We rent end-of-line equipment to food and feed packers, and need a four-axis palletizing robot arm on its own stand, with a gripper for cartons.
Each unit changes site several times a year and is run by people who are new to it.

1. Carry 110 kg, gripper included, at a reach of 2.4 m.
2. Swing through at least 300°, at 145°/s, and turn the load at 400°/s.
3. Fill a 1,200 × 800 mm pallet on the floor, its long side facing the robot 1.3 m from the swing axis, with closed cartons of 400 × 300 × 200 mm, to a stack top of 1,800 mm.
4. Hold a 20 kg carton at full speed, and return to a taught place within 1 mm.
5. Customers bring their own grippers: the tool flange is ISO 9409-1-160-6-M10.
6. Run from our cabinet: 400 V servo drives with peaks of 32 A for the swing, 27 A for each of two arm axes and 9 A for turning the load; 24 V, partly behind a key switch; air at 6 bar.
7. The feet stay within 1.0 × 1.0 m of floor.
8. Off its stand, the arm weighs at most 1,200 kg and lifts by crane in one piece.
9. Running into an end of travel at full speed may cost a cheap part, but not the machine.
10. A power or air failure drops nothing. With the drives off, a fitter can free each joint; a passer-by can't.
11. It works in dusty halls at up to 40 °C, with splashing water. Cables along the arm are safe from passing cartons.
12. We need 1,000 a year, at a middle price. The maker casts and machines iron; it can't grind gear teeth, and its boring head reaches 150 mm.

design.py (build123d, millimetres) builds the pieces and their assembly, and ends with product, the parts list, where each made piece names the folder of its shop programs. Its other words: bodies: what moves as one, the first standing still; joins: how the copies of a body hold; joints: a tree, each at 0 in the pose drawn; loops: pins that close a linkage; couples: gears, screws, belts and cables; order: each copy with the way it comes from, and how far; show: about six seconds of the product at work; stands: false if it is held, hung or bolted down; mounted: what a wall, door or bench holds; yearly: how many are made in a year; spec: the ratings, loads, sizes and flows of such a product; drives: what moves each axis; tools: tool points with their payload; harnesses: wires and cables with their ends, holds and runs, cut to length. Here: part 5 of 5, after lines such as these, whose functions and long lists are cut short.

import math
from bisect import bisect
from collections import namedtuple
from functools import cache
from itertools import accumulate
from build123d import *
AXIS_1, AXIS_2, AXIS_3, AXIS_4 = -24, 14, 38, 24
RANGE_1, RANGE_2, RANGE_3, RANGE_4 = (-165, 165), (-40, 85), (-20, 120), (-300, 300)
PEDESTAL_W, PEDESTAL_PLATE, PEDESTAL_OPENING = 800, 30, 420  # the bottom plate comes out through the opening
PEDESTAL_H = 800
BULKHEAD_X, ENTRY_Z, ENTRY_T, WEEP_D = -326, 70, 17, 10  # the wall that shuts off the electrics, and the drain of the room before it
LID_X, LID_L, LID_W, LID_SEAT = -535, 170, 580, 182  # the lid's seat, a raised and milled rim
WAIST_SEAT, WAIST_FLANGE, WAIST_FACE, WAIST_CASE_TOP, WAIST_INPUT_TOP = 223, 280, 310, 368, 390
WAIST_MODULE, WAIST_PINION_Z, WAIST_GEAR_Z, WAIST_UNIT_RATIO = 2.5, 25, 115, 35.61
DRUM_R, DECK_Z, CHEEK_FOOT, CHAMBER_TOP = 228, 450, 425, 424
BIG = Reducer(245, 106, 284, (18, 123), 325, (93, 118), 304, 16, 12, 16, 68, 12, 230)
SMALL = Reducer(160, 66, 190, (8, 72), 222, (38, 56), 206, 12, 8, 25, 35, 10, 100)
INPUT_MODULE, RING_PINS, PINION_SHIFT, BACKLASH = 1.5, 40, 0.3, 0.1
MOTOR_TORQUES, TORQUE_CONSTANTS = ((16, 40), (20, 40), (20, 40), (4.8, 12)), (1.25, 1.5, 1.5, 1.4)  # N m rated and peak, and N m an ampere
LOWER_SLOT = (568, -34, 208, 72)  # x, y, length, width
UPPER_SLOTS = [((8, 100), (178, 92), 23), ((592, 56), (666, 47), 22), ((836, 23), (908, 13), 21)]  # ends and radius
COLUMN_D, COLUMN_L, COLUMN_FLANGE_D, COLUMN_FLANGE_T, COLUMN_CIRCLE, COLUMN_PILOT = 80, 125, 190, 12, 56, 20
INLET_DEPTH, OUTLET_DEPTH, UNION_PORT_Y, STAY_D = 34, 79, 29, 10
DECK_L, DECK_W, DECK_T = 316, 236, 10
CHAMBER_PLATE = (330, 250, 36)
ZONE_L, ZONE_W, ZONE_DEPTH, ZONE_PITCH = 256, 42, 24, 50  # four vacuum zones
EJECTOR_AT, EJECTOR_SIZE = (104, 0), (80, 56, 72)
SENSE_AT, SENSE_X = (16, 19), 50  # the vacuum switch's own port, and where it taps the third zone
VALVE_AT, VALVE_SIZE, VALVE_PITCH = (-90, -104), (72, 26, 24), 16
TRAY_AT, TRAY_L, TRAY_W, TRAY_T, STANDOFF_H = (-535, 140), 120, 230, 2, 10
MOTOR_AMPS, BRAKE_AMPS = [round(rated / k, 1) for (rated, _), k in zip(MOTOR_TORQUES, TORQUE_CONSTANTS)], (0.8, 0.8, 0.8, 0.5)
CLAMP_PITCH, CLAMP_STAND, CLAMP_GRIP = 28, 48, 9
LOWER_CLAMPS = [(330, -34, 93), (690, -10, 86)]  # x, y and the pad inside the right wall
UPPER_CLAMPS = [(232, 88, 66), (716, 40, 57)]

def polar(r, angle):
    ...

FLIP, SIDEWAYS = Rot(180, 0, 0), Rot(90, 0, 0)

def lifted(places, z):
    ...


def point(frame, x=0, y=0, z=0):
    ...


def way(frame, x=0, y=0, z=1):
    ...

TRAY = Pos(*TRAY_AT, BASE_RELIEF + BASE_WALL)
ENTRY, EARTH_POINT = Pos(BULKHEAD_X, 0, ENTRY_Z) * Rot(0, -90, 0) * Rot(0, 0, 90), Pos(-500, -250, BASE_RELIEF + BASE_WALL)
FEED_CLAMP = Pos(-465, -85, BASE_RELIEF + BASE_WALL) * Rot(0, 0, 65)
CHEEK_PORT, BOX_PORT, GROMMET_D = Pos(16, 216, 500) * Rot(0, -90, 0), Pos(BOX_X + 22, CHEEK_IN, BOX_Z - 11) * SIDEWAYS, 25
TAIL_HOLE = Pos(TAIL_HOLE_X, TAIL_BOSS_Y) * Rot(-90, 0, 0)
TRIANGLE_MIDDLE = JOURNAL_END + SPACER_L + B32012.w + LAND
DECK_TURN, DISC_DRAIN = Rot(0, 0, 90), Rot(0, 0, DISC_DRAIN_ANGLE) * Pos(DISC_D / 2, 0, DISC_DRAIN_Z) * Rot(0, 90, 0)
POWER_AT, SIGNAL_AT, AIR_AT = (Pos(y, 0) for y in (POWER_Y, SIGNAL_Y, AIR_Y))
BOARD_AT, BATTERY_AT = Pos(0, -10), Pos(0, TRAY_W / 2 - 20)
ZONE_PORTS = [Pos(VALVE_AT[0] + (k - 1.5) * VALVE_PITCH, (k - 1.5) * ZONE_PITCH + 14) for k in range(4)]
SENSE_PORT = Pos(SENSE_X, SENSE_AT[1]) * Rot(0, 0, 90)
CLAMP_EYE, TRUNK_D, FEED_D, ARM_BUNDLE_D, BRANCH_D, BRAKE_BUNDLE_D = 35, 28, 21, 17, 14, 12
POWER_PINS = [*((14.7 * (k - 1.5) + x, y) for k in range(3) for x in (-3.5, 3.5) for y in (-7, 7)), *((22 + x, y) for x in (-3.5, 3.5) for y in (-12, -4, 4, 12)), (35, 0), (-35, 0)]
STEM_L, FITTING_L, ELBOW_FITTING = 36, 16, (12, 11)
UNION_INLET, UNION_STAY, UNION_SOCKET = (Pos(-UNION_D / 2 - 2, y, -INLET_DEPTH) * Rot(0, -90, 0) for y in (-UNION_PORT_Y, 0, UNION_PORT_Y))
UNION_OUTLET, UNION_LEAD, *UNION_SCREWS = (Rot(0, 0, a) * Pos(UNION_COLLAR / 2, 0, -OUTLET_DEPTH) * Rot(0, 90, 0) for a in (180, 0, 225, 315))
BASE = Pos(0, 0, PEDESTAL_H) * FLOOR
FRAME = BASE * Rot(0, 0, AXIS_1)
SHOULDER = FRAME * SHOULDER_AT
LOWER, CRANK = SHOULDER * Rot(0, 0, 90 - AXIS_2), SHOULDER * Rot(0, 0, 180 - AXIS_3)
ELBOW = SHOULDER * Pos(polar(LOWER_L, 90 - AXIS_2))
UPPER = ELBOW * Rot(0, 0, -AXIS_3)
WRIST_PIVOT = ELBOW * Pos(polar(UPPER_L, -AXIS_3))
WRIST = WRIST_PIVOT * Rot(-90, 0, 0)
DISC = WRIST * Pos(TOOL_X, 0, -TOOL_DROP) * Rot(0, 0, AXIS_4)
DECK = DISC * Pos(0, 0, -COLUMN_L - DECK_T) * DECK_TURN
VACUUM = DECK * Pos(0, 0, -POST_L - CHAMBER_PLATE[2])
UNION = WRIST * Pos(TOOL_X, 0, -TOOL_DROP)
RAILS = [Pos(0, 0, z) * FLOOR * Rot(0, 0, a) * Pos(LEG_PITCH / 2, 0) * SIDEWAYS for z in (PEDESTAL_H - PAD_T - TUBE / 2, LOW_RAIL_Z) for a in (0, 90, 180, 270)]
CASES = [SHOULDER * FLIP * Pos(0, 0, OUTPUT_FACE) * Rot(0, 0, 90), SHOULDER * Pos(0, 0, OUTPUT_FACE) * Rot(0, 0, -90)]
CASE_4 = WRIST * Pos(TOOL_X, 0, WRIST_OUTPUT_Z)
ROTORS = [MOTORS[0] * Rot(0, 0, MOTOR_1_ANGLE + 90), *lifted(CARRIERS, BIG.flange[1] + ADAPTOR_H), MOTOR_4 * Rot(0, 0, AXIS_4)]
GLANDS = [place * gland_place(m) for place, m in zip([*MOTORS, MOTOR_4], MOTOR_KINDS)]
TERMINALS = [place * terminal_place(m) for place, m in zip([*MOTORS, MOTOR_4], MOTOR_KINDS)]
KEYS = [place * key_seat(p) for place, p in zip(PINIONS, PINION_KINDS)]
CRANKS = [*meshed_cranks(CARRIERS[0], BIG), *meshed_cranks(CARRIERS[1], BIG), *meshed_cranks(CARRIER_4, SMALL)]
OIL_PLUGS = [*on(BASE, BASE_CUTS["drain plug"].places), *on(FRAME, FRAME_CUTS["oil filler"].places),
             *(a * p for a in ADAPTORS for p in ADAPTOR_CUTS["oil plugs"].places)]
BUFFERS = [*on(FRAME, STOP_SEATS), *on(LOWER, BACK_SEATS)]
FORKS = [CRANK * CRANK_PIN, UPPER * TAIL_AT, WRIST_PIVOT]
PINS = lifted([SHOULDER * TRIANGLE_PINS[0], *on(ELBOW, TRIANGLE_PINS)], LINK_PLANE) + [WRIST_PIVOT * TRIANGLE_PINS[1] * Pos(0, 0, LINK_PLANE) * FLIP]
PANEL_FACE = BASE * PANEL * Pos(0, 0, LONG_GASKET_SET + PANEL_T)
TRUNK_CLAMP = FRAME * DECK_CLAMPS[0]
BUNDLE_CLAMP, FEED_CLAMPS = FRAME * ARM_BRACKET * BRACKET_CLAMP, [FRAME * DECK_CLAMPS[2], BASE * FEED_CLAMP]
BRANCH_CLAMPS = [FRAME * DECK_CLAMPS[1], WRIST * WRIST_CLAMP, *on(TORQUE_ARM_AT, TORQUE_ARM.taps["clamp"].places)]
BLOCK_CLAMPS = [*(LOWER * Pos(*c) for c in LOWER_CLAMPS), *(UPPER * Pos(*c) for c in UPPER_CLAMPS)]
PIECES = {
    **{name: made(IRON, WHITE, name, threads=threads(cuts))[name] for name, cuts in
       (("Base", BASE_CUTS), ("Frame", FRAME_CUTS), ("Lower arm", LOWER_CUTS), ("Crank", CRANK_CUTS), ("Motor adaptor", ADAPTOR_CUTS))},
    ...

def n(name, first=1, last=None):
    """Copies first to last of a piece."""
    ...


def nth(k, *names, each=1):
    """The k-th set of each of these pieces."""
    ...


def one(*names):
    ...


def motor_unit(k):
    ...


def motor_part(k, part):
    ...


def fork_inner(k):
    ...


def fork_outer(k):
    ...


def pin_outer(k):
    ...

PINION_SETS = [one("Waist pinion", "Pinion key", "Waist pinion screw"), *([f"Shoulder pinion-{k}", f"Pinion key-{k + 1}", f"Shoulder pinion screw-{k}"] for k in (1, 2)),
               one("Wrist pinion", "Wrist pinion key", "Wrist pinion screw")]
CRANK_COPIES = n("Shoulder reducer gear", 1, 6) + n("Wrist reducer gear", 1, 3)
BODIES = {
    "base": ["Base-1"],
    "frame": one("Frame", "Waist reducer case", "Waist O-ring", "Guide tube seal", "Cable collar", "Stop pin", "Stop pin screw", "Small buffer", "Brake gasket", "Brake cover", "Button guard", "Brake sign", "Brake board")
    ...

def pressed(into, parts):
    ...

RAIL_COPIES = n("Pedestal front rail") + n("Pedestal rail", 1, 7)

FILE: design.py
JOINS = [
    # MAG fillet welds; the beads are left undrawn
    *([f"Pedestal leg-{k}", other, "weld"] for k in range(1, 5) for other in (f"Pedestal foot-{k}", "Pedestal top-1")),
    *([rail, f"Pedestal leg-{(k + step) % 4 + 1}", "weld"] for k, rail in enumerate(RAIL_COPIES) for step in (2, 3)),
    # Dowels (m6) and lip seals bring their own oversize, and are drawn at their nominal sizes
    *pressed("Pedestal top-1", one("Base dowel", "Diamond pin")), *pressed("Base-1", n("Dowel")), *pressed("Board tray-1", n("Tray standoff", 1, 4)),
    *pressed("Frame-1", one("Guide tube seal", "Cable collar", "Link pin", "Grommet", "Brake grommet")), *pressed("Brake cover-1", n("Cover standoff", 1, 4)),
    *([button, "Brake board-1", "solder"] for button in n("Brake button", 1, 4)),
    *pressed("Lower arm-1", one("Right journal", "Left journal") + n("Dowel", 2)), ["Elbow cap-1", "Ring nut-2", "snap"],
    *pressed("Crank-1", one("Support bearing inner ring") + n("Dowel", 3) + n("Rod sleeve", 1, 2)),
    *pressed("Parallel rod-1", fork_outer(1) + fork_outer(2)),
    *pressed("Upper arm-1", one("Core plug") + nth(1, "Elbow bearing cup", "Elbow seal", "Elbow inner seal", "Pivot inner seal", each=2) + n("Rod sleeve", 3, 4) + fork_outer(3)),
    *pressed("Triangle-1", one("Triangle cap") + n("Elbow bearing cup", 3, 4) + n("Elbow seal", 3) + n("Link pin", 2, 3)),
    *pressed("Lower link-1", pin_outer(1) + pin_outer(2)), *pressed("Upper link-1", pin_outer(3) + pin_outer(4)),
    *pressed("Wrist housing-1", n("Wrist sleeve", 1, 2) + n("Link pin", 4)), *pressed("Tool disc-1", n("Dowel", 5)), *pressed("Column-1", n("Dowel", 4) + n("Dowel", 6)),
    ["Guide tube-1", "Guide flange-1", "glue"],  # anaerobic retaining compound, oil-tight
    ["Foam pad-1", "Suction plate-1", "glue"],
    ["Brake sign-1", "Button guard-1", "glue"],
]


def hinge(name, parent, child, place, axis, span=None, drawn=0):
    return {"name": name, "type": "hinge", "on": parent, "moves": child, "at": point(place), "axis": axis, **({"range": [v - drawn for v in span]} if span else {})}


UP, DOWN, RIGHT, LEFT, AHEAD = [0, 0, 1], [0, 0, -1], way(SHOULDER), way(SHOULDER * FLIP), way(FRAME, 1, 0, 0)
# Axes 2 and 3 are each listed with their whole range, the other standing at that range's middle. In use the controller keeps them within 65 degrees
# of each other, so that axis 3 reaches -20 only with axis 2 under 45, and 120 only with it over 55; the lower arm's buffers back that limit
JOINTS = [
    hinge("axis 1", "base", "frame", BASE * Pos(0, 0, WAIST_FLANGE), UP, RANGE_1, AXIS_1),
    {**hinge("axis 2", "frame", "lower arm", CASES[0] * Pos(0, 0, 60), LEFT, RANGE_2, AXIS_2), "after": {"axis 3": sum(RANGE_2) / 2 - AXIS_3}},
    {**hinge("axis 3", "frame", "crank", CASES[1] * Pos(0, 0, 60), LEFT, RANGE_3, AXIS_3), "after": {"axis 2": sum(RANGE_3) / 2 - AXIS_2}},
    hinge("elbow", "lower arm", "upper arm", ELBOW, LEFT),
    hinge("rod eye", "crank", "rod", FORKS[0], LEFT),
    hinge("triangle hub", "lower arm", "triangle", ELBOW * Pos(0, 0, TRIANGLE_MIDDLE), LEFT),
    hinge("lower link eye", "frame", "lower link", PINS[0], LEFT),
    hinge("upper link eye", "triangle", "upper link", PINS[2], LEFT),
    hinge("wrist pivot", "upper arm", "wrist", WRIST_PIVOT, LEFT),
    hinge("axis 4", "wrist", "tool", CASE_4 * Pos(0, 0, 37), UP, RANGE_4, AXIS_4),
    hinge("waist gear", "frame", "waist gear", FRAME * Pos(0, 0, WAIST_CASE_TOP), UP),
    *(hinge(f"rotor {k}", "frame" if k < 4 else "wrist", f"rotor {k}", place, axis) for k, (place, axis) in enumerate(zip(ROTORS, (UP, LEFT, LEFT, UP)), 1)),
    *(hinge(f"eccentric {k + 1}", ("lower arm", "crank", "tool")[k // 3], f"eccentric {k + 1}", place * Pos(0, 0, 60), LEFT if k < 6 else UP) for k, place in enumerate(CRANKS)),
]
COUPLES = [
    {"follows": "waist gear", "drive": "axis 1", "ratio": -WAIST_UNIT_RATIO, "between": one("Waist reducer input", "Waist reducer carrier"), "unit": True},
    {"follows": "rotor 1", "drive": "waist gear", "ratio": -WAIST_GEAR_Z / WAIST_PINION_Z, "between": one("Waist pinion", "Waist gear")},
    *({"follows": f"eccentric {k + 1}", "drive": f"axis {k // 3 + 2}", "ratio": -RING_PINS, "unit": True,
       "between": [copy, (n("Shoulder reducer carrier", 1, 2) + n("Wrist reducer carrier"))[k // 3]]} for k, copy in enumerate(CRANK_COPIES)),
    *({"follows": f"rotor {k + 2}", "drive": f"axis {k + 2}", "ratio": 1 + RING_PINS * r.gear / r.pinion, "between": [PINION_SETS[k + 1][0], CRANK_COPIES[3 * k]], "planet": True}
      for k, r in enumerate((BIG, BIG, SMALL))),
]


def put(parts, side=None, travel=0):
    return {"put": parts, **({"from": side, "travel": travel} if side else {})}


def led(parts, frame, *moves):
    """Put in by several straight moves, listed from its place outward."""
    return {"put": parts, "path": [way(frame, *move) for move in moves]}


def group(name, *steps):
    return {"group": name, "steps": list(steps)}


def from_both_sides(pair, travel, sides=(RIGHT, LEFT)):
    return [put([part], side, travel) for part, side in zip(pair, sides)]


def fill_eye(k):
    return [step for name in ("Pivot bearing cup", "Pivot bearing cone", "Pivot seal") for step in from_both_sides(nth(k, name, each=2), 40)]


def pin_fork(k):
    shaft, *pairs = fork_inner(k)
    return [*from_both_sides(pairs[:2], 60), put([shaft], LEFT, 270 if k == 3 else 115), put(n("Shaft shim", k), LEFT, 20),
            *(step for i in (2, 4, 6) for step in from_both_sides(pairs[i:i + 2], 35))]

def fill_link(k):
    sides = (RIGHT, LEFT) if k < 4 else (LEFT, RIGHT)
    return [*from_both_sides(nth(k, "Link bearing cup", each=2), 35, sides), put(n("Link bearing cone", 2 * k - 1), sides[0], 35), put(n("Link seal", k), sides[0], 20)]


def close_link(k):
    return [put(part, LEFT if k < 4 else RIGHT, 35) for part in (n("Link bearing cone", 2 * k), n("Link nut", k), n("Link cap", k))]


def fit_motor(k, side):
    gear, key, bolt = ([part] for part in PINION_SETS[k - 1])
    nose = [-v for v in side]
    return [group(f"pinion {k}", put(gear), put(key, way(KEYS[k - 1]), 15)),
            group(f"motor {k}", put(motor_unit(k) + [motor_part(k, "rotor")]), put([f"@pinion {k}"], nose, 40), put(bolt, nose, 100), put([motor_part(k, "O-ring")], nose, 100)),
            put([f"@motor {k}"], side, 100), put(nth(k, "Motor screw", each=4) if k < 4 else n("Screw M8", 9, 12), side, 500)]


def fit_buffer(k):
    copy, side = [*n("Tall buffer", 1, 2), *one("Buffer", "Small buffer"), *n("Buffer", 2, 3)][k - 1], way(BUFFERS[k - 1])
    return [put([copy], side, 30), put(nth(k, "Buffer screw", each=2), side, 70)]


def fit_shoulder(k, side):
    unit = nth(k, "Shoulder reducer case", "Shoulder reducer carrier") + nth(k, "Shoulder reducer gear", each=3) + nth(k, "Shoulder main bearing", each=2)
    return [group(f"shoulder reducer {k}", put(unit), put(n("Carrier O-ring", k), [-v for v in side], 10), put(n("Case O-ring", k), side, 10)),
            put([f"@shoulder reducer {k}"], side, 150), put(nth(k, "Shoulder carrier screw", each=9), side, 140), put(n("Motor adaptor", k), side, 40),
            put(nth(k, "Shoulder case screw", each=16), side, 70), put(nth(k + 1, "Oil plug", each=2), side, 20), *fit_motor(k + 1, side)]


BEHIND = way(PANEL_FACE)
# Arms, rod and links hang from a crane until their pivots are closed
ORDER = [
    put(n("Pedestal foot", 1, 4)), put(n("Pedestal leg", 1, 4), UP, 50),
    *(put([rail], way(place, 1, 0, 0), 120) for rail, place in zip(RAIL_COPIES, RAILS)),
    put(one("Pedestal top"), UP, 50), put(one("Base dowel", "Diamond pin"), UP, 30),
    *(step for k in range(1, 5) for step in (group(f"leveller {k}", put(n("Levelling screw", k)), put(n("Levelling nut", k), DOWN, 45)), put([f"@leveller {k}"], UP, 30))),

    group("waist drive", put(one("Waist reducer case", "Waist reducer carrier", "Waist reducer input") + n("Waist main bearing", 1, 2)),
          put(one("Waist O-ring"), UP, 100), put(one("Drain O-ring"), DOWN, 10), put(one("Waist gear"), UP, 20), put(n("Screw M8", 1, 8), UP, 30)),
    group("turret", put(one("Frame")), put(one("Guide tube seal"), DOWN, 140), put(["@waist drive"], DOWN, 120), put(n("Waist case screw", 1, 16), DOWN, 60),
          put(one("Stop pin"), DOWN, 40), put(one("Stop pin screw"), DOWN, 140)),
    group("tray", put(one("Board tray")), put(n("Tray standoff", 1, 4), DOWN, 15), put(one("Measurement board"), UP, 20), put(n("Board screw", 1, 4), UP, 20)),
    group("sockets", put(one("Connector plate")), put(one("Power socket", "Signal socket", "Air bulkhead"), BEHIND, 30), put(n("Small screw", 1, 8), BEHIND, 20),
          put(one("Bulkhead nut"), way(PANEL_FACE * FLIP), 30)),
    group("guide", put(one("Guide flange")), put(one("Guide tube O-ring"), UP, 15), put(one("Guide tube"), UP, 25)),
    group("foot", put(one("Base")), led(n("Feed clamp", 2), BASE, (0, 0, 20), (LID_X - FEED_CLAMP.position.X, 0, 0), (0, 0, 180)),
          put(one("Cable liner", "Breather drain"), DOWN, 220), put(n("Liner screw", 1, 4), DOWN, 220),
          put(["@guide"], UP, 30), put(one("Dowel"), UP, 30), put(n("Guide tube screw", 1, 4), UP, 250),
          put(["@turret"], UP, 260), put(n("Waist carrier screw", 1, 12), DOWN, 260), put(n("Oil plug"), way(OIL_PLUGS[0]), 15)),
    put(["@foot"], UP, 50), put(n("Anchor washer", 1, 8), UP, 200), put(n("Anchor bolt", 1, 8), UP, 240),
    put(["@tray"], UP, 180), put(one("Battery", "Earth washer"), UP, 180), put(n("Floor screw", 1, 5), UP, 180),
    put(one("Panel gasket"), BEHIND, 20), put(["@sockets"], BEHIND, 40), put(n("Plate screw", 17, 30), BEHIND, 25),
    put(n("Oil plug", 2) + one("Cable collar"), UP, 20),
    group("bracket", put(one("Cable bracket")), put(one("Bundle clamp"), way(BUNDLE_CLAMP), 15)), put(["@bracket"], AHEAD, 200),
    put(n("Bracket screw", 1, 2), UP, 25), put(["Trunk clamp-1", "Feed clamp-1", "Branch clamp-1"], UP, 20),
    *(step for k in range(1, 5) for step in fit_buffer(k)), *fit_motor(1, UP),

    group("lower link", put(one("Lower link")), *fill_link(1), *fill_link(2)),
    put(n("Link pin"), RIGHT, 110), put(["@lower link"], LEFT, 65), *close_link(1),
    group("crank", put(one("Crank")), put(one("Support bearing inner ring", "Support bearing outer ring"), LEFT, 30), put(n("Dowel", 3), RIGHT, 25)),
    group("lower arm", put(one("Lower arm")), put(n("Dowel", 2), LEFT, 25),
          *(led(n("Block clamp", k), LOWER, (0, 0, -30), (LOWER_SLOT[0] - x, LOWER_SLOT[1] - y, 0), (0, 0, 150)) for k, (x, y, z) in enumerate(LOWER_CLAMPS, 1)),
          put(n("Clamp screw", 1, 4), RIGHT, 55), *fit_buffer(5), *fit_buffer(6), put(["@crank"], RIGHT, 40)),
    put(["@lower arm"], way(SHOULDER, *polar(1, 80)), 450), *fit_shoulder(1, LEFT), *fit_shoulder(2, RIGHT),

    group("upper arm", put(one("Upper arm")), put(one("Core plug"), way(UPPER * TAIL_HOLE), 20),
          *(led(n("Block clamp", k), UPPER, (0, 0, -30), (slot[1][0] - 20 - x, slot[1][1] + 2 - y, 0), (0, 0, 130)) for k, ((x, y, z), slot) in enumerate(zip(UPPER_CLAMPS, UPPER_SLOTS), 3)),
          put(n("Clamp screw", 5, 8), RIGHT, 30),
          *(step for name in ("Elbow inner seal", "Elbow bearing cup", "Elbow bearing cone", "Elbow seal", "Pivot inner seal") for step in from_both_sides(n(name, 1, 2), 50)), *fill_eye(3)),
    group("journal", put(one("Right journal")), put(n("Ring nut"), RIGHT, 100)),
    put(["@upper arm"], way(LOWER, 1, 0, 0), 250), put(["@journal"], RIGHT, 110), put(one("Tie rod"), LEFT, 380),
    *(put(one(name), LEFT, 200) for name in ("Elbow spacer", "Elbow shim", "Left journal")),
    *(step for name in ("Tie rod washer", "Tie rod nut") for step in from_both_sides(n(name, 1, 2), 60)),
    put(n("Ring nut", 2), LEFT, 25), put(one("Elbow cap"), LEFT, 25), put(one("Journal spacer"), RIGHT, 85),
    group("rod", put(one("Parallel rod")), *fill_eye(1), *fill_eye(2)), put(["@rod"], way(CRANK, 1, 0, 0), 200), *pin_fork(1), *pin_fork(2),

    group("wrist reducer", put(one("Wrist reducer case", "Wrist reducer carrier") + CRANK_COPIES[6:] + n("Wrist main bearing", 1, 2)), put(one("Wrist case O-ring"), UP, 15),
          put(one("Wrist carrier O-ring"), DOWN, 10)),
    group("disc", put(one("Tool disc")), put(n("Dowel", 5), UP, 25), put(one("Wrist drain plug"), way(DISC * DISC_DRAIN), 15)),
    group("wrist", put(one("Wrist housing")), put(n("Link pin", 4), LEFT, 110), put(n("Branch clamp", 2), RIGHT, 20),
          put(["@wrist reducer"], DOWN, 40), put(n("Wrist case screw", 1, 12), DOWN, 45), *fit_motor(4, UP),
          put(one("Wrist filler plug"), LEFT, 20), put(["@disc"], DOWN, 20), put(n("Disc screw", 1, 6), DOWN, 60)),
    put(["@wrist"], AHEAD, 200), *pin_fork(3),
    group("upper link", put(one("Upper link")), *fill_link(3), *fill_link(4)), put(["@upper link"], RIGHT, 65), *close_link(4),
    group("triangle", put(one("Triangle")), put(n("Link pin", 2, 3), RIGHT, 110), *from_both_sides(n("Elbow bearing cup", 3, 4), 50),
          put(n("Elbow bearing cone", 4), LEFT, 45), put(n("Elbow seal", 3), LEFT, 20)),
    put(["@triangle"], RIGHT, 90), put(n("Elbow bearing cone", 3), RIGHT, 50), put(one("Triangle nut"), RIGHT, 30), put(one("Triangle cap"), RIGHT, 20),
    *close_link(2), *close_link(3),

    group("union", put(one("Union housing", "Union rotor")), put(one("Air fitting"), way(DISC * UNION_OUTLET), 15)),
    group("column", put(one("Column")), put(n("Dowel", 4), UP, 20), put(n("Dowel", 6), DOWN, 20)), put(["@column"], DOWN, 30), put(n("Tool screw", 1, 6), DOWN, 35),
    put(["@union"], DOWN, 130), *(put(n("Union set screw", k), way(DISC * place), 20) for k, place in enumerate(UNION_SCREWS, 1)),
    *(put(parts, way(UNION * UNION_STAY), 25) for parts in (one("Air stem"), one("Torque arm"), n("Bracket screw", 3, 4), n("Branch clamp", 3))),
    group("deck", put(one("Gripper deck")), put(one("Ejector"), UP, 25), put(one("Valve block") + n("Gripper post", 1, 4), DOWN, 20),
          put(n("Clamp screw", 9, 10), DOWN, 30), put(n("Clamp screw", 11, 12) + n("Screw M8", 13, 16), UP, 30)),
    put(["@deck"], DOWN, 100), put(n("Tool screw", 7, 10), DOWN, 35),
    group("chamber", put(one("Vacuum chamber")), put(n("Zone fitting", 1, 5), UP, 15)), put(["@chamber"], DOWN, 40), put(n("Screw M8", 17, 20), DOWN, 60),
    put(one("Suction gasket"), DOWN, 20), put(one("Suction plate"), DOWN, 20), put(n("Suction plate screw", 1, 8), DOWN, 25), put(one("Foam pad"), DOWN, 20),
    put(one("Gripper hood"), way(DECK, 1, 0, 0), 230), put(n("Small screw", 9, 10), way(DECK, 0, 1, 0), 20), put(n("Small screw", 11, 12), way(DECK, 0, -1, 0), 20),

    # The harness is drawn in with its plugs on; entry frame, grommets and glands are split, and close round it
    led(one("Cable entry"), BASE, (LID_X - BULKHEAD_X + 50, 0, 0), (0, 0, 180)), put(n("Cable entry screw", 1, 4), BEHIND, 30),
    *(put(one(name), way(FRAME * place), 25) for name, place in (("Grommet", CHEEK_PORT), ("Brake grommet", BOX_PORT))),
    *(put([motor_part(k, "gland")], way(place), 15) for k, place in enumerate(GLANDS, 1)),
    *(led(one(name), BASE, (0, 0, -PEDESTAL_H / 2), (PEDESTAL_W, 0, 0)) for name in ("Glide sheet", "Bottom plate")), put(n("Plate screw", 31, 36), DOWN, 30),
    group("brake board", put(one("Brake board")), put(n("Brake button", 1, 4), LEFT, 10)),
    group("brake unit", put(one("Brake cover")), put(n("Cover standoff", 1, 4), LEFT, 20), put(one("Brake gasket"), RIGHT, 15),
          put(["@brake board"], RIGHT, 25), put(n("Board screw", 5, 8), RIGHT, 20)),
    put(["@brake unit"], LEFT, 45), put(one("Button guard"), LEFT, 10), put(n("Brake cover screw", 1, 4), LEFT, 25), put(one("Brake sign"), LEFT, 10),
    *(put(parts, side, 30) for k, side in enumerate((UP, LEFT, RIGHT, UP), 1) for parts in ([motor_part(k, "gasket")], [motor_part(k, "cover")], nth(k, "Motor cover screw", each=4))),
    put(one("Lid gasket"), UP, 20), put(one("Base lid"), UP, 170), put(n("Plate screw", 1, 16) + n("Blanking screw", 1, 2), UP, 25),
]


# ---------------------------------------------------------------- wiring
# Drives, contactors and the stop circuit stand in the controller's cabinet; its stop button cuts the drives and lets the brakes fall in.
# Rail           source                              reaches
# 3 x 400 V      one servo drive an axis             power socket 1-15, motors 1 to 3 at 13 A on screened PTFE cables 4 x 2.5 mm2, motor 4 at 3.4 A on 4 x 1 mm2;
#                                                    40 N m at full speed takes 32 A on axis 1 (16.6 kW of 22 kVA), 27 A on axes 2 and 3 (14.3 kW of 18.5 kVA)
# 24 V brake     brake output, 2.9 A, fuse 4 A       power socket 17 and 18, brake board, four brakes on 0.75 mm2
# 24 V release   key switch, 2.9 A, fuse 4 A         power socket 16, the four buttons; dead unless the key in the cabinet is turned
# Thermistors    thermal input                       power socket 19 and 20, four motors in series
# 24 V logic     cabinet supply, 0.1 A, fuse 1 A     signal socket 1-4 with RS-485, measurement board, four resolvers on screened twisted pairs
# 24 V tool      cabinet I/O, 0.2 A, fuse 1 A        signal socket 5-8, the union's slip ring, the ejector's valves and its vacuum switch
# 7.2 V          battery, 0.25 mA, 18 months         measurement board, for the turn counters
# Earth          cabinet                             power socket 4, 8, 12 and its earth terminals 21 and 22: each motor's case, and the base's earth screw
# Air, 6 bar     the cell's supply                   bulkhead, rotary union, ejector
# The motor cables' screens are earthed at the socket and in the glands, the resolvers' through the board's standoffs. All single wires are for 600 V.
# The ejector sucks unless it is told to blow off, so a stop or a broken wire
# drops nothing; if the air fails, its non-return valve holds the vacuum, and its switch, which reads the chamber behind the flow valves, stops the robot below 0.5 bar.


def eye(clamp, place):
    return {"by": clamp, "at": point(place, 0, 0, CLAMP_EYE), "along": way(place, 1, 0, 0)}


def closed(copy, place, z):
    """A split piece that is closed round the harness once that lies in place."""
    return {"by": copy, "at": point(place, 0, 0, z), "along": way(place), "after": copy}


def breakout(frame, at, along):
    return {"at": point(frame, *at), "along": way(frame, *along)}


def end(copy, by, place, z=0, **more):
    return {"on": copy, "by": by, "at": point(place, 0, 0, z), "out": way(place), **more}


def sleeved(*via):
    return {"via": list(via), "cover": "sleeve"}


def hose(name, after, size, first, second, *via):
    return {"name": name, "after": after, "ends": {"a": first, "b": second}, "runs": [["a", *via, "b"]],
            "cables": [{"kind": f"blue PU hose {size}x{size - 2}", "d": size, "from": "a", "to": "b"}]}


def motor_cable(k):
    size, across, earth = ("2.5 PTFE", 8.5, str(4 * k)) if k < 4 else ("1", 7.5, "21")
    phases = [[f"{phase}{k}", str(4 * k - 4 + pin), str(pin), colour, MOTOR_AMPS[k - 1]] for pin, (phase, colour) in enumerate(zip("UVW", ("brown", "black", "grey")), 1)]
    return {"kind": f"4x{size} screened robot cable 600 V", "d": across, "from": "power", "to": f"m{k}", "cores": [*phases, ["PE", earth, "4", "green-yellow", 0]]}


def motor_wires(k):
    brake = BRAKE_AMPS[k - 1]
    return [[f"BRAKE{k}", f"brakes.{5 - k}", f"b{k}.1", "0.75 mm2 flex 600 V red", brake], ["0V", f"brakes.{9 - k}", f"b{k}.2", "0.75 mm2 flex 600 V blue", brake],
            [f"PTC{k}", f"b{k - 1}.4" if k > 1 else "power.19", f"b{k}.3", "0.5 mm2 flex 600 V white", 0.01]]


def resolver_cable(k):
    pairs = zip(("EXC", "SIN", "COS"), (("white", "brown"), ("green", "yellow"), ("grey", "pink")))
    cores = [[f"{wave}{k}_{leg}", str(pin + row), str(pin + row), colour, 0.03] for pin, (wave, colours) in enumerate(pairs, 1) for leg, row, colour in zip("PN", (0, 4), colours)]
    return {"kind": "3x2x0.14 screened twisted-pair robot cable", "d": 4.5, "from": f"board{k}", "to": f"r{k}", "cores": [*cores, ["SHIELD", "8", "8", "screen", 0]]}


def tool_cable(first, second, pin=0):
    cores = zip(("+24V_TOOL", "BLOW_OFF", "0V_TOOL", "GRIPPED"), ("brown", "white", "blue", "black"))
    return {"kind": "4x0.25 robot cable", "d": 4.8, "from": first, "to": second, "cores": [[net, str(pin + k), str(k), colour, 0.2] for k, (net, colour) in enumerate(cores, 1)]}


POWER_BACK, SIGNAL_BACK, AIR_BACK = (PANEL_FACE * place * FLIP * Pos(0, 0, z) for place, z in ((POWER_AT, 12), (SIGNAL_AT, 12), (AIR_AT, 20)))
SOCKETS = [t * Rot(0, 90, 0) for t in TERMINALS]
EJECTOR, VALVES = DECK * Pos(*EJECTOR_AT, DECK_T), DECK * Pos(*VALVE_AT)
HARNESSES = [
    {"name": "Arm", "after": "Gripper hood-1",
     "ends": {"power": end("Power socket-1", "ferrule", POWER_BACK, pins={str(k): point(POWER_BACK, x, -y) for k, (x, y) in enumerate(POWER_PINS, 1)}),
              "earth": {"on": "Floor screw-5", "by": "ring M6", "at": point(BASE * EARTH_POINT), "out": way(BASE, 0, 1, 0), "row": UP},
              "air": end("Air bulkhead-1", "fitting", AIR_BACK), "stem": end("Air stem-1", "fitting", UNION * UNION_INLET, STEM_L),
              "tool": end("Signal socket-1", "solder", SIGNAL_BACK, pins={str(k + 5): point(SIGNAL_BACK, 4 * (k - 1.5), -5) for k in range(4)}),
              "union": end("Union housing-1", "M8 4", UNION * UNION_SOCKET, 4),
              "supply": {"board": "Brake board-1", "ref": "J1"}, "brakes": {"board": "Brake board-1", "ref": "J2"},
              **{f"board{k}": {"board": "Measurement board-1", "ref": f"J{k + 1}", "keyed": "by the lengths of their leads"} for k in range(1, 5)},
              **{f"{name}{k}": end(motor_part(k, "case"), plug, place * Pos(2, y), row=way(place, 0, 1, 0))
                 for k, place in enumerate(SOCKETS, 1)
                 for name, plug, y in (("m", "Mega-Fit 2x2" if k < 4 else "Mini-Fit 2x2", -20), ("b", "Micro-Fit 2x2", 2), ("r", "Micro-Fit 2x4", 23))}},
     "holds": {"entry": closed("Cable entry-1", BASE * ENTRY, ENTRY_T / 2), "trunk": eye("Trunk clamp-1", TRUNK_CLAMP),
               "shoulder": eye("Bundle clamp-1", BUNDLE_CLAMP), "left": eye("Feed clamp-1", FEED_CLAMPS[0]), "floor": eye("Feed clamp-2", FEED_CLAMPS[1]),
               "right": eye("Branch clamp-1", BRANCH_CLAMPS[0]), "wrist": eye("Branch clamp-2", BRANCH_CLAMPS[1]), "stay": eye("Branch clamp-3", BRANCH_CLAMPS[2]),
               **{f"arm{k}": {"by": f"Block clamp-{k}", "at": point(place, 0, 0, -CLAMP_STAND), "along": way(place, 1, 0, 0)} for k, place in enumerate(BLOCK_CLAMPS, 1)},
               **{f"gland{k}": closed(motor_part(k, "gland"), place, 6) for k, place in enumerate(GLANDS, 1)},
               "grommet": closed("Grommet-1", FRAME * CHEEK_PORT, -6), "port": closed("Brake grommet-1", FRAME * BOX_PORT, -6),
               "feed": breakout(BASE, (-525, -170, 75), (1, 0.6, -0.2)), "base": breakout(BASE, (-385, 0, ENTRY_Z), (1, 0, 0)), "boards": breakout(BASE, (-480, 40, 95), (1, -0.7, -0.3)),
               "deck": breakout(FRAME, (135, 0, DECK_Z + CLAMP_EYE), (1, 0, 0)), "cheek": breakout(FRAME, (200, 150, DECK_Z + CLAMP_EYE), (0, 1, 0))},
     "runs": [["power", 116, "feed"], ["earth", 115, "feed"], sleeved("feed", 108, "floor", 125, "base"), ["air", 265, "base"],
              *([f"board{k}", length, "boards"] for k, length in enumerate((130, 105, 85, 72), 1)), ["tool", 240, "boards"], sleeved("boards", 120, "base"),
              # Through axis 1 the cables lie loose in a braid, in half a coil and then up the tube, so that each twists over the whole length
              {"via": ["base", 50.5, "entry", 960, point(BASE, -190, 25, 55), point(BASE, -50, 85, 45), point(BASE, 55, 40, 70), point(BASE, 20, -10, 160), point(BASE, -15, 0, 330),
                       point(FRAME, 0, 0, 455), "trunk"], "cover": "braid"},
              sleeved("trunk", 40, "deck"),
              sleeved("deck", 135, "right", 560, point(FRAME, 205, -260, 484), point(FRAME, 245, -470, 505), "gland3"),
              sleeved("deck", 135, "left", 45, "cheek"), sleeved("cheek", 515, point(FRAME, 205, 270, 484), point(FRAME, 245, 470, 505), "gland2"),
              sleeved("cheek", 225, point(FRAME, 150, 212, 492), "grommet", 330, point(FRAME, -50, 262, 520), point(FRAME, -88, 320, 610), "gland1"),
              sleeved("deck", 200, point(FRAME, 150, 40, 505), point(FRAME, 115, 90, 548), "port"), ["port", 150, "supply"], ["port", 145, "brakes"],
              sleeved("deck", 160, point(FRAME, 225, 18, 487), "shoulder", 595, point(LOWER, 0, 0, -22), point(LOWER, 160, -20, -5), "arm1", 375, "arm2",
                      550, point(LOWER, 850, -5, 15), point(UPPER, 70, 30, 10), "arm3", 505, "arm4", 545, point(UPPER, 880, -28, 12), point(WRIST, -20, 45, -92), "wrist",
                      155, point(WRIST, 118, 72, -20), "gland4"),
              sleeved("arm4", 595, point(UPPER, 860, -30, 10), point(WRIST, -60, -10, -80), "stay"), ["stay", 149, "stem"], ["stay", 149, "union"],
              *([f"gland{k}", length - less, f"{name}{k}"] for k, length in enumerate((143, 143, 143, 98), 1) for name, less in zip("mbr", (5, 2, 0)))],
     "wires": [*(wire for k in range(1, 5) for wire in motor_wires(k)), ["PTC5", "b4.4", "power.20", "0.5 mm2 flex 600 V white", 0.01],
               *([net, f"power.{15 + pin}", f"supply.{pin}", f"0.75 mm2 flex 600 V {colour}", round(sum(BRAKE_AMPS), 1)]
                 for pin, (net, colour) in enumerate((("RELEASE", "orange"), ("BRAKE", "red"), ("0V", "blue")), 1)),
               ["PE", "power.22", "earth.1", "2.5 mm2 green-yellow"]],
     "cables": [*(cable(k) for cable in (motor_cable, resolver_cable) for k in range(1, 5)), tool_cable("tool", "union", 4), {"kind": "blue PU hose 8x6", "d": 8, "from": "air", "to": "stem"}]},
    {"name": "Link", "after": "Gripper hood-1",
     "ends": {"socket": end("Signal socket-1", "solder", SIGNAL_BACK, row=way(SIGNAL_BACK, 1, 0, 0), pitch=4), "board": {"board": "Measurement board-1", "ref": "J1"}},
     "runs": [{"via": ["socket", 110, "board"], "cover": "twisted"}],
     "wires": [[net, f"socket.{pin}", f"board.{pin}", f"AWG22 {colour}", 0.1] for pin, (net, colour) in enumerate((("+24V", "red"), ("GND", "blue"), ("LINK_A", "green"), ("LINK_B", "yellow")), 1)]},
    {"name": "Battery", "after": "Gripper hood-1",
     "ends": {"pack": end("Battery-1", "lead", BASE * TRAY * BATTERY_AT * Pos(0, 0, TRAY_T), 22, row=way(BASE, 1, 0, 0), pitch=3), "board": {"board": "Measurement board-1", "ref": "J6"}},
     "runs": [["pack", 90, "board"]],
     "wires": [["BAT", "pack.1", "board.1", "AWG24 red", 0.05], ["GND", "pack.2", "board.2", "AWG24 black", 0.05]]},
    hose("Ejector hose", "@deck", 8, end("Air fitting-1", "fitting", DISC * UNION_OUTLET, FITTING_L, after="Air fitting-1"),
         end("Ejector-1", "fitting", EJECTOR * Pos(0, 0, COLUMN_L - OUTLET_DEPTH) * Rot(-90, 0, 0), EJECTOR_SIZE[1] / 2 + 8), 190),
    {"name": "Ejector lead", "after": "@deck",
     "ends": {"rotor": end("Union rotor-1", "lead", DISC * UNION_LEAD), "ejector": end("Ejector-1", "M8 4", EJECTOR * Pos(0, 0, COLUMN_L - OUTLET_DEPTH) * SIDEWAYS, EJECTOR_SIZE[1] / 2 + 2)},
     "runs": [["rotor", 170, "ejector"]], "cables": [tool_cable("rotor", "ejector")]},
    hose("Vacuum hose", "@chamber", 8, end("Ejector-1", "fitting", EJECTOR * FLIP, DECK_T + 4),
         end("Valve block-1", "fitting", VALVES * Pos(0, 0, -VALVE_SIZE[2] / 2) * Rot(0, 90, 0), VALVE_SIZE[0] / 2 + 8), 220),
    *(hose(f"Zone hose {k + 1}", "@chamber", 6, end("Valve block-1", "fitting", VALVES * Pos((k - 1.5) * VALVE_PITCH, 0) * FLIP, VALVE_SIZE[2] + 6),
           end(f"Zone fitting-{k + 1}", "fitting", VACUUM * port * Pos(0, 0, ELBOW_FITTING[1]) * SIDEWAYS, ELBOW_FITTING[0], after="Zone fitting-1"), 64 + k * ZONE_PITCH)
      for k, port in enumerate(lifted(ZONE_PORTS, CHAMBER_PLATE[2]))),
    hose("Sense hose", "@chamber", 6, end("Ejector-1", "fitting", EJECTOR * Pos(*SENSE_AT) * FLIP, DECK_T + 4),
         end("Zone fitting-5", "fitting", VACUUM * SENSE_PORT * Pos(0, 0, CHAMBER_PLATE[2] + ELBOW_FITTING[1]) * SIDEWAYS, ELBOW_FITTING[0], after="Zone fitting-1"), 105),
]

EFFICIENCY = 0.85
# With 110 kg, the gripper included, axis 2 holds 2860 N m at most and axis 3 1620: rod and links carry the forearm's moment past the elbow.
# Peak torque then brings axes 1, 2 and 3 to full speed in 0.57, 0.25 and 0.16 s.


def drive(k, ratio, speed):
    rated, peak = (round(t * ratio * EFFICIENCY, -1) for t in MOTOR_TORQUES[k - 1])
    return {"joint": f"axis {k}", "by": [motor_part(k, "stator"), motor_part(k, "rotor")], "rated": rated, "peak": peak, "speed": speed, "brake": True}


def pose(seconds, *angles):
    return {"move": {f"axis {k}": a - drawn for k, (a, drawn) in enumerate(zip(angles, (AXIS_1, AXIS_2, AXIS_3, AXIS_4)), 1)}, "seconds": seconds}


product = {
    "name": "Four-axis palletizing robot, 110 kg, 2.4 m",
    "yearly": 1000,
    "pieces": PIECES,
    "bodies": BODIES,
    "joins": JOINS,
    "joints": JOINTS,
    "loops": [{"between": ["rod", "upper arm"], "at": point(FORKS[1]), "axis": LEFT},
              {"between": ["lower link", "triangle"], "at": point(PINS[1]), "axis": LEFT},
              {"between": ["upper link", "wrist"], "at": point(PINS[3]), "axis": LEFT}],
    "couples": COUPLES,
    "drives": [drive(1, WAIST_UNIT_RATIO * WAIST_GEAR_Z / WAIST_PINION_Z, 145), drive(2, COUPLES[-3]["ratio"], 110),
               drive(3, COUPLES[-2]["ratio"], 120), drive(4, COUPLES[-1]["ratio"], 400)],
    "tools": [{"on": "Tool disc-1", "at": point(DISC), "payload_kg": 110}],
    "harnesses": HARNESSES,
    "order": ORDER,
    "show": [pose(0.8, -24, 32, 68, 24), pose(0.8, -24, 0, 10, 24), pose(1.5, 90, 30, 5, 0), pose(1, 90, 72, 62, -90), pose(0.9, 90, 20, 10, -90), pose(1.5, AXIS_1, AXIS_2, AXIS_3, AXIS_4)],
    "stands": False,
    "mounted": n("Pedestal foot", 1, 4),  # on sixteen floor anchors M20, inside a fenced cell
    # 925 kg for the robot; 280 kg for the pedestal and 14 kg for the gripper are estimates
    "spec": {"grams": 1219000, "volts": 400, "watts": 3700, "mates": [["Tool disc-1", "PCD 160"]], "loads": [{"on": "Tool disc-1", "newtons": 1080, "way": DOWN}],
             "flows": [{"of": "air", "bar": 6, "in": point(UNION * UNION_INLET, 0, 0, STEM_L - 3), "out": point(DISC * UNION_OUTLET, 0, 0, FITTING_L - 3), "bore": 4}]},
}
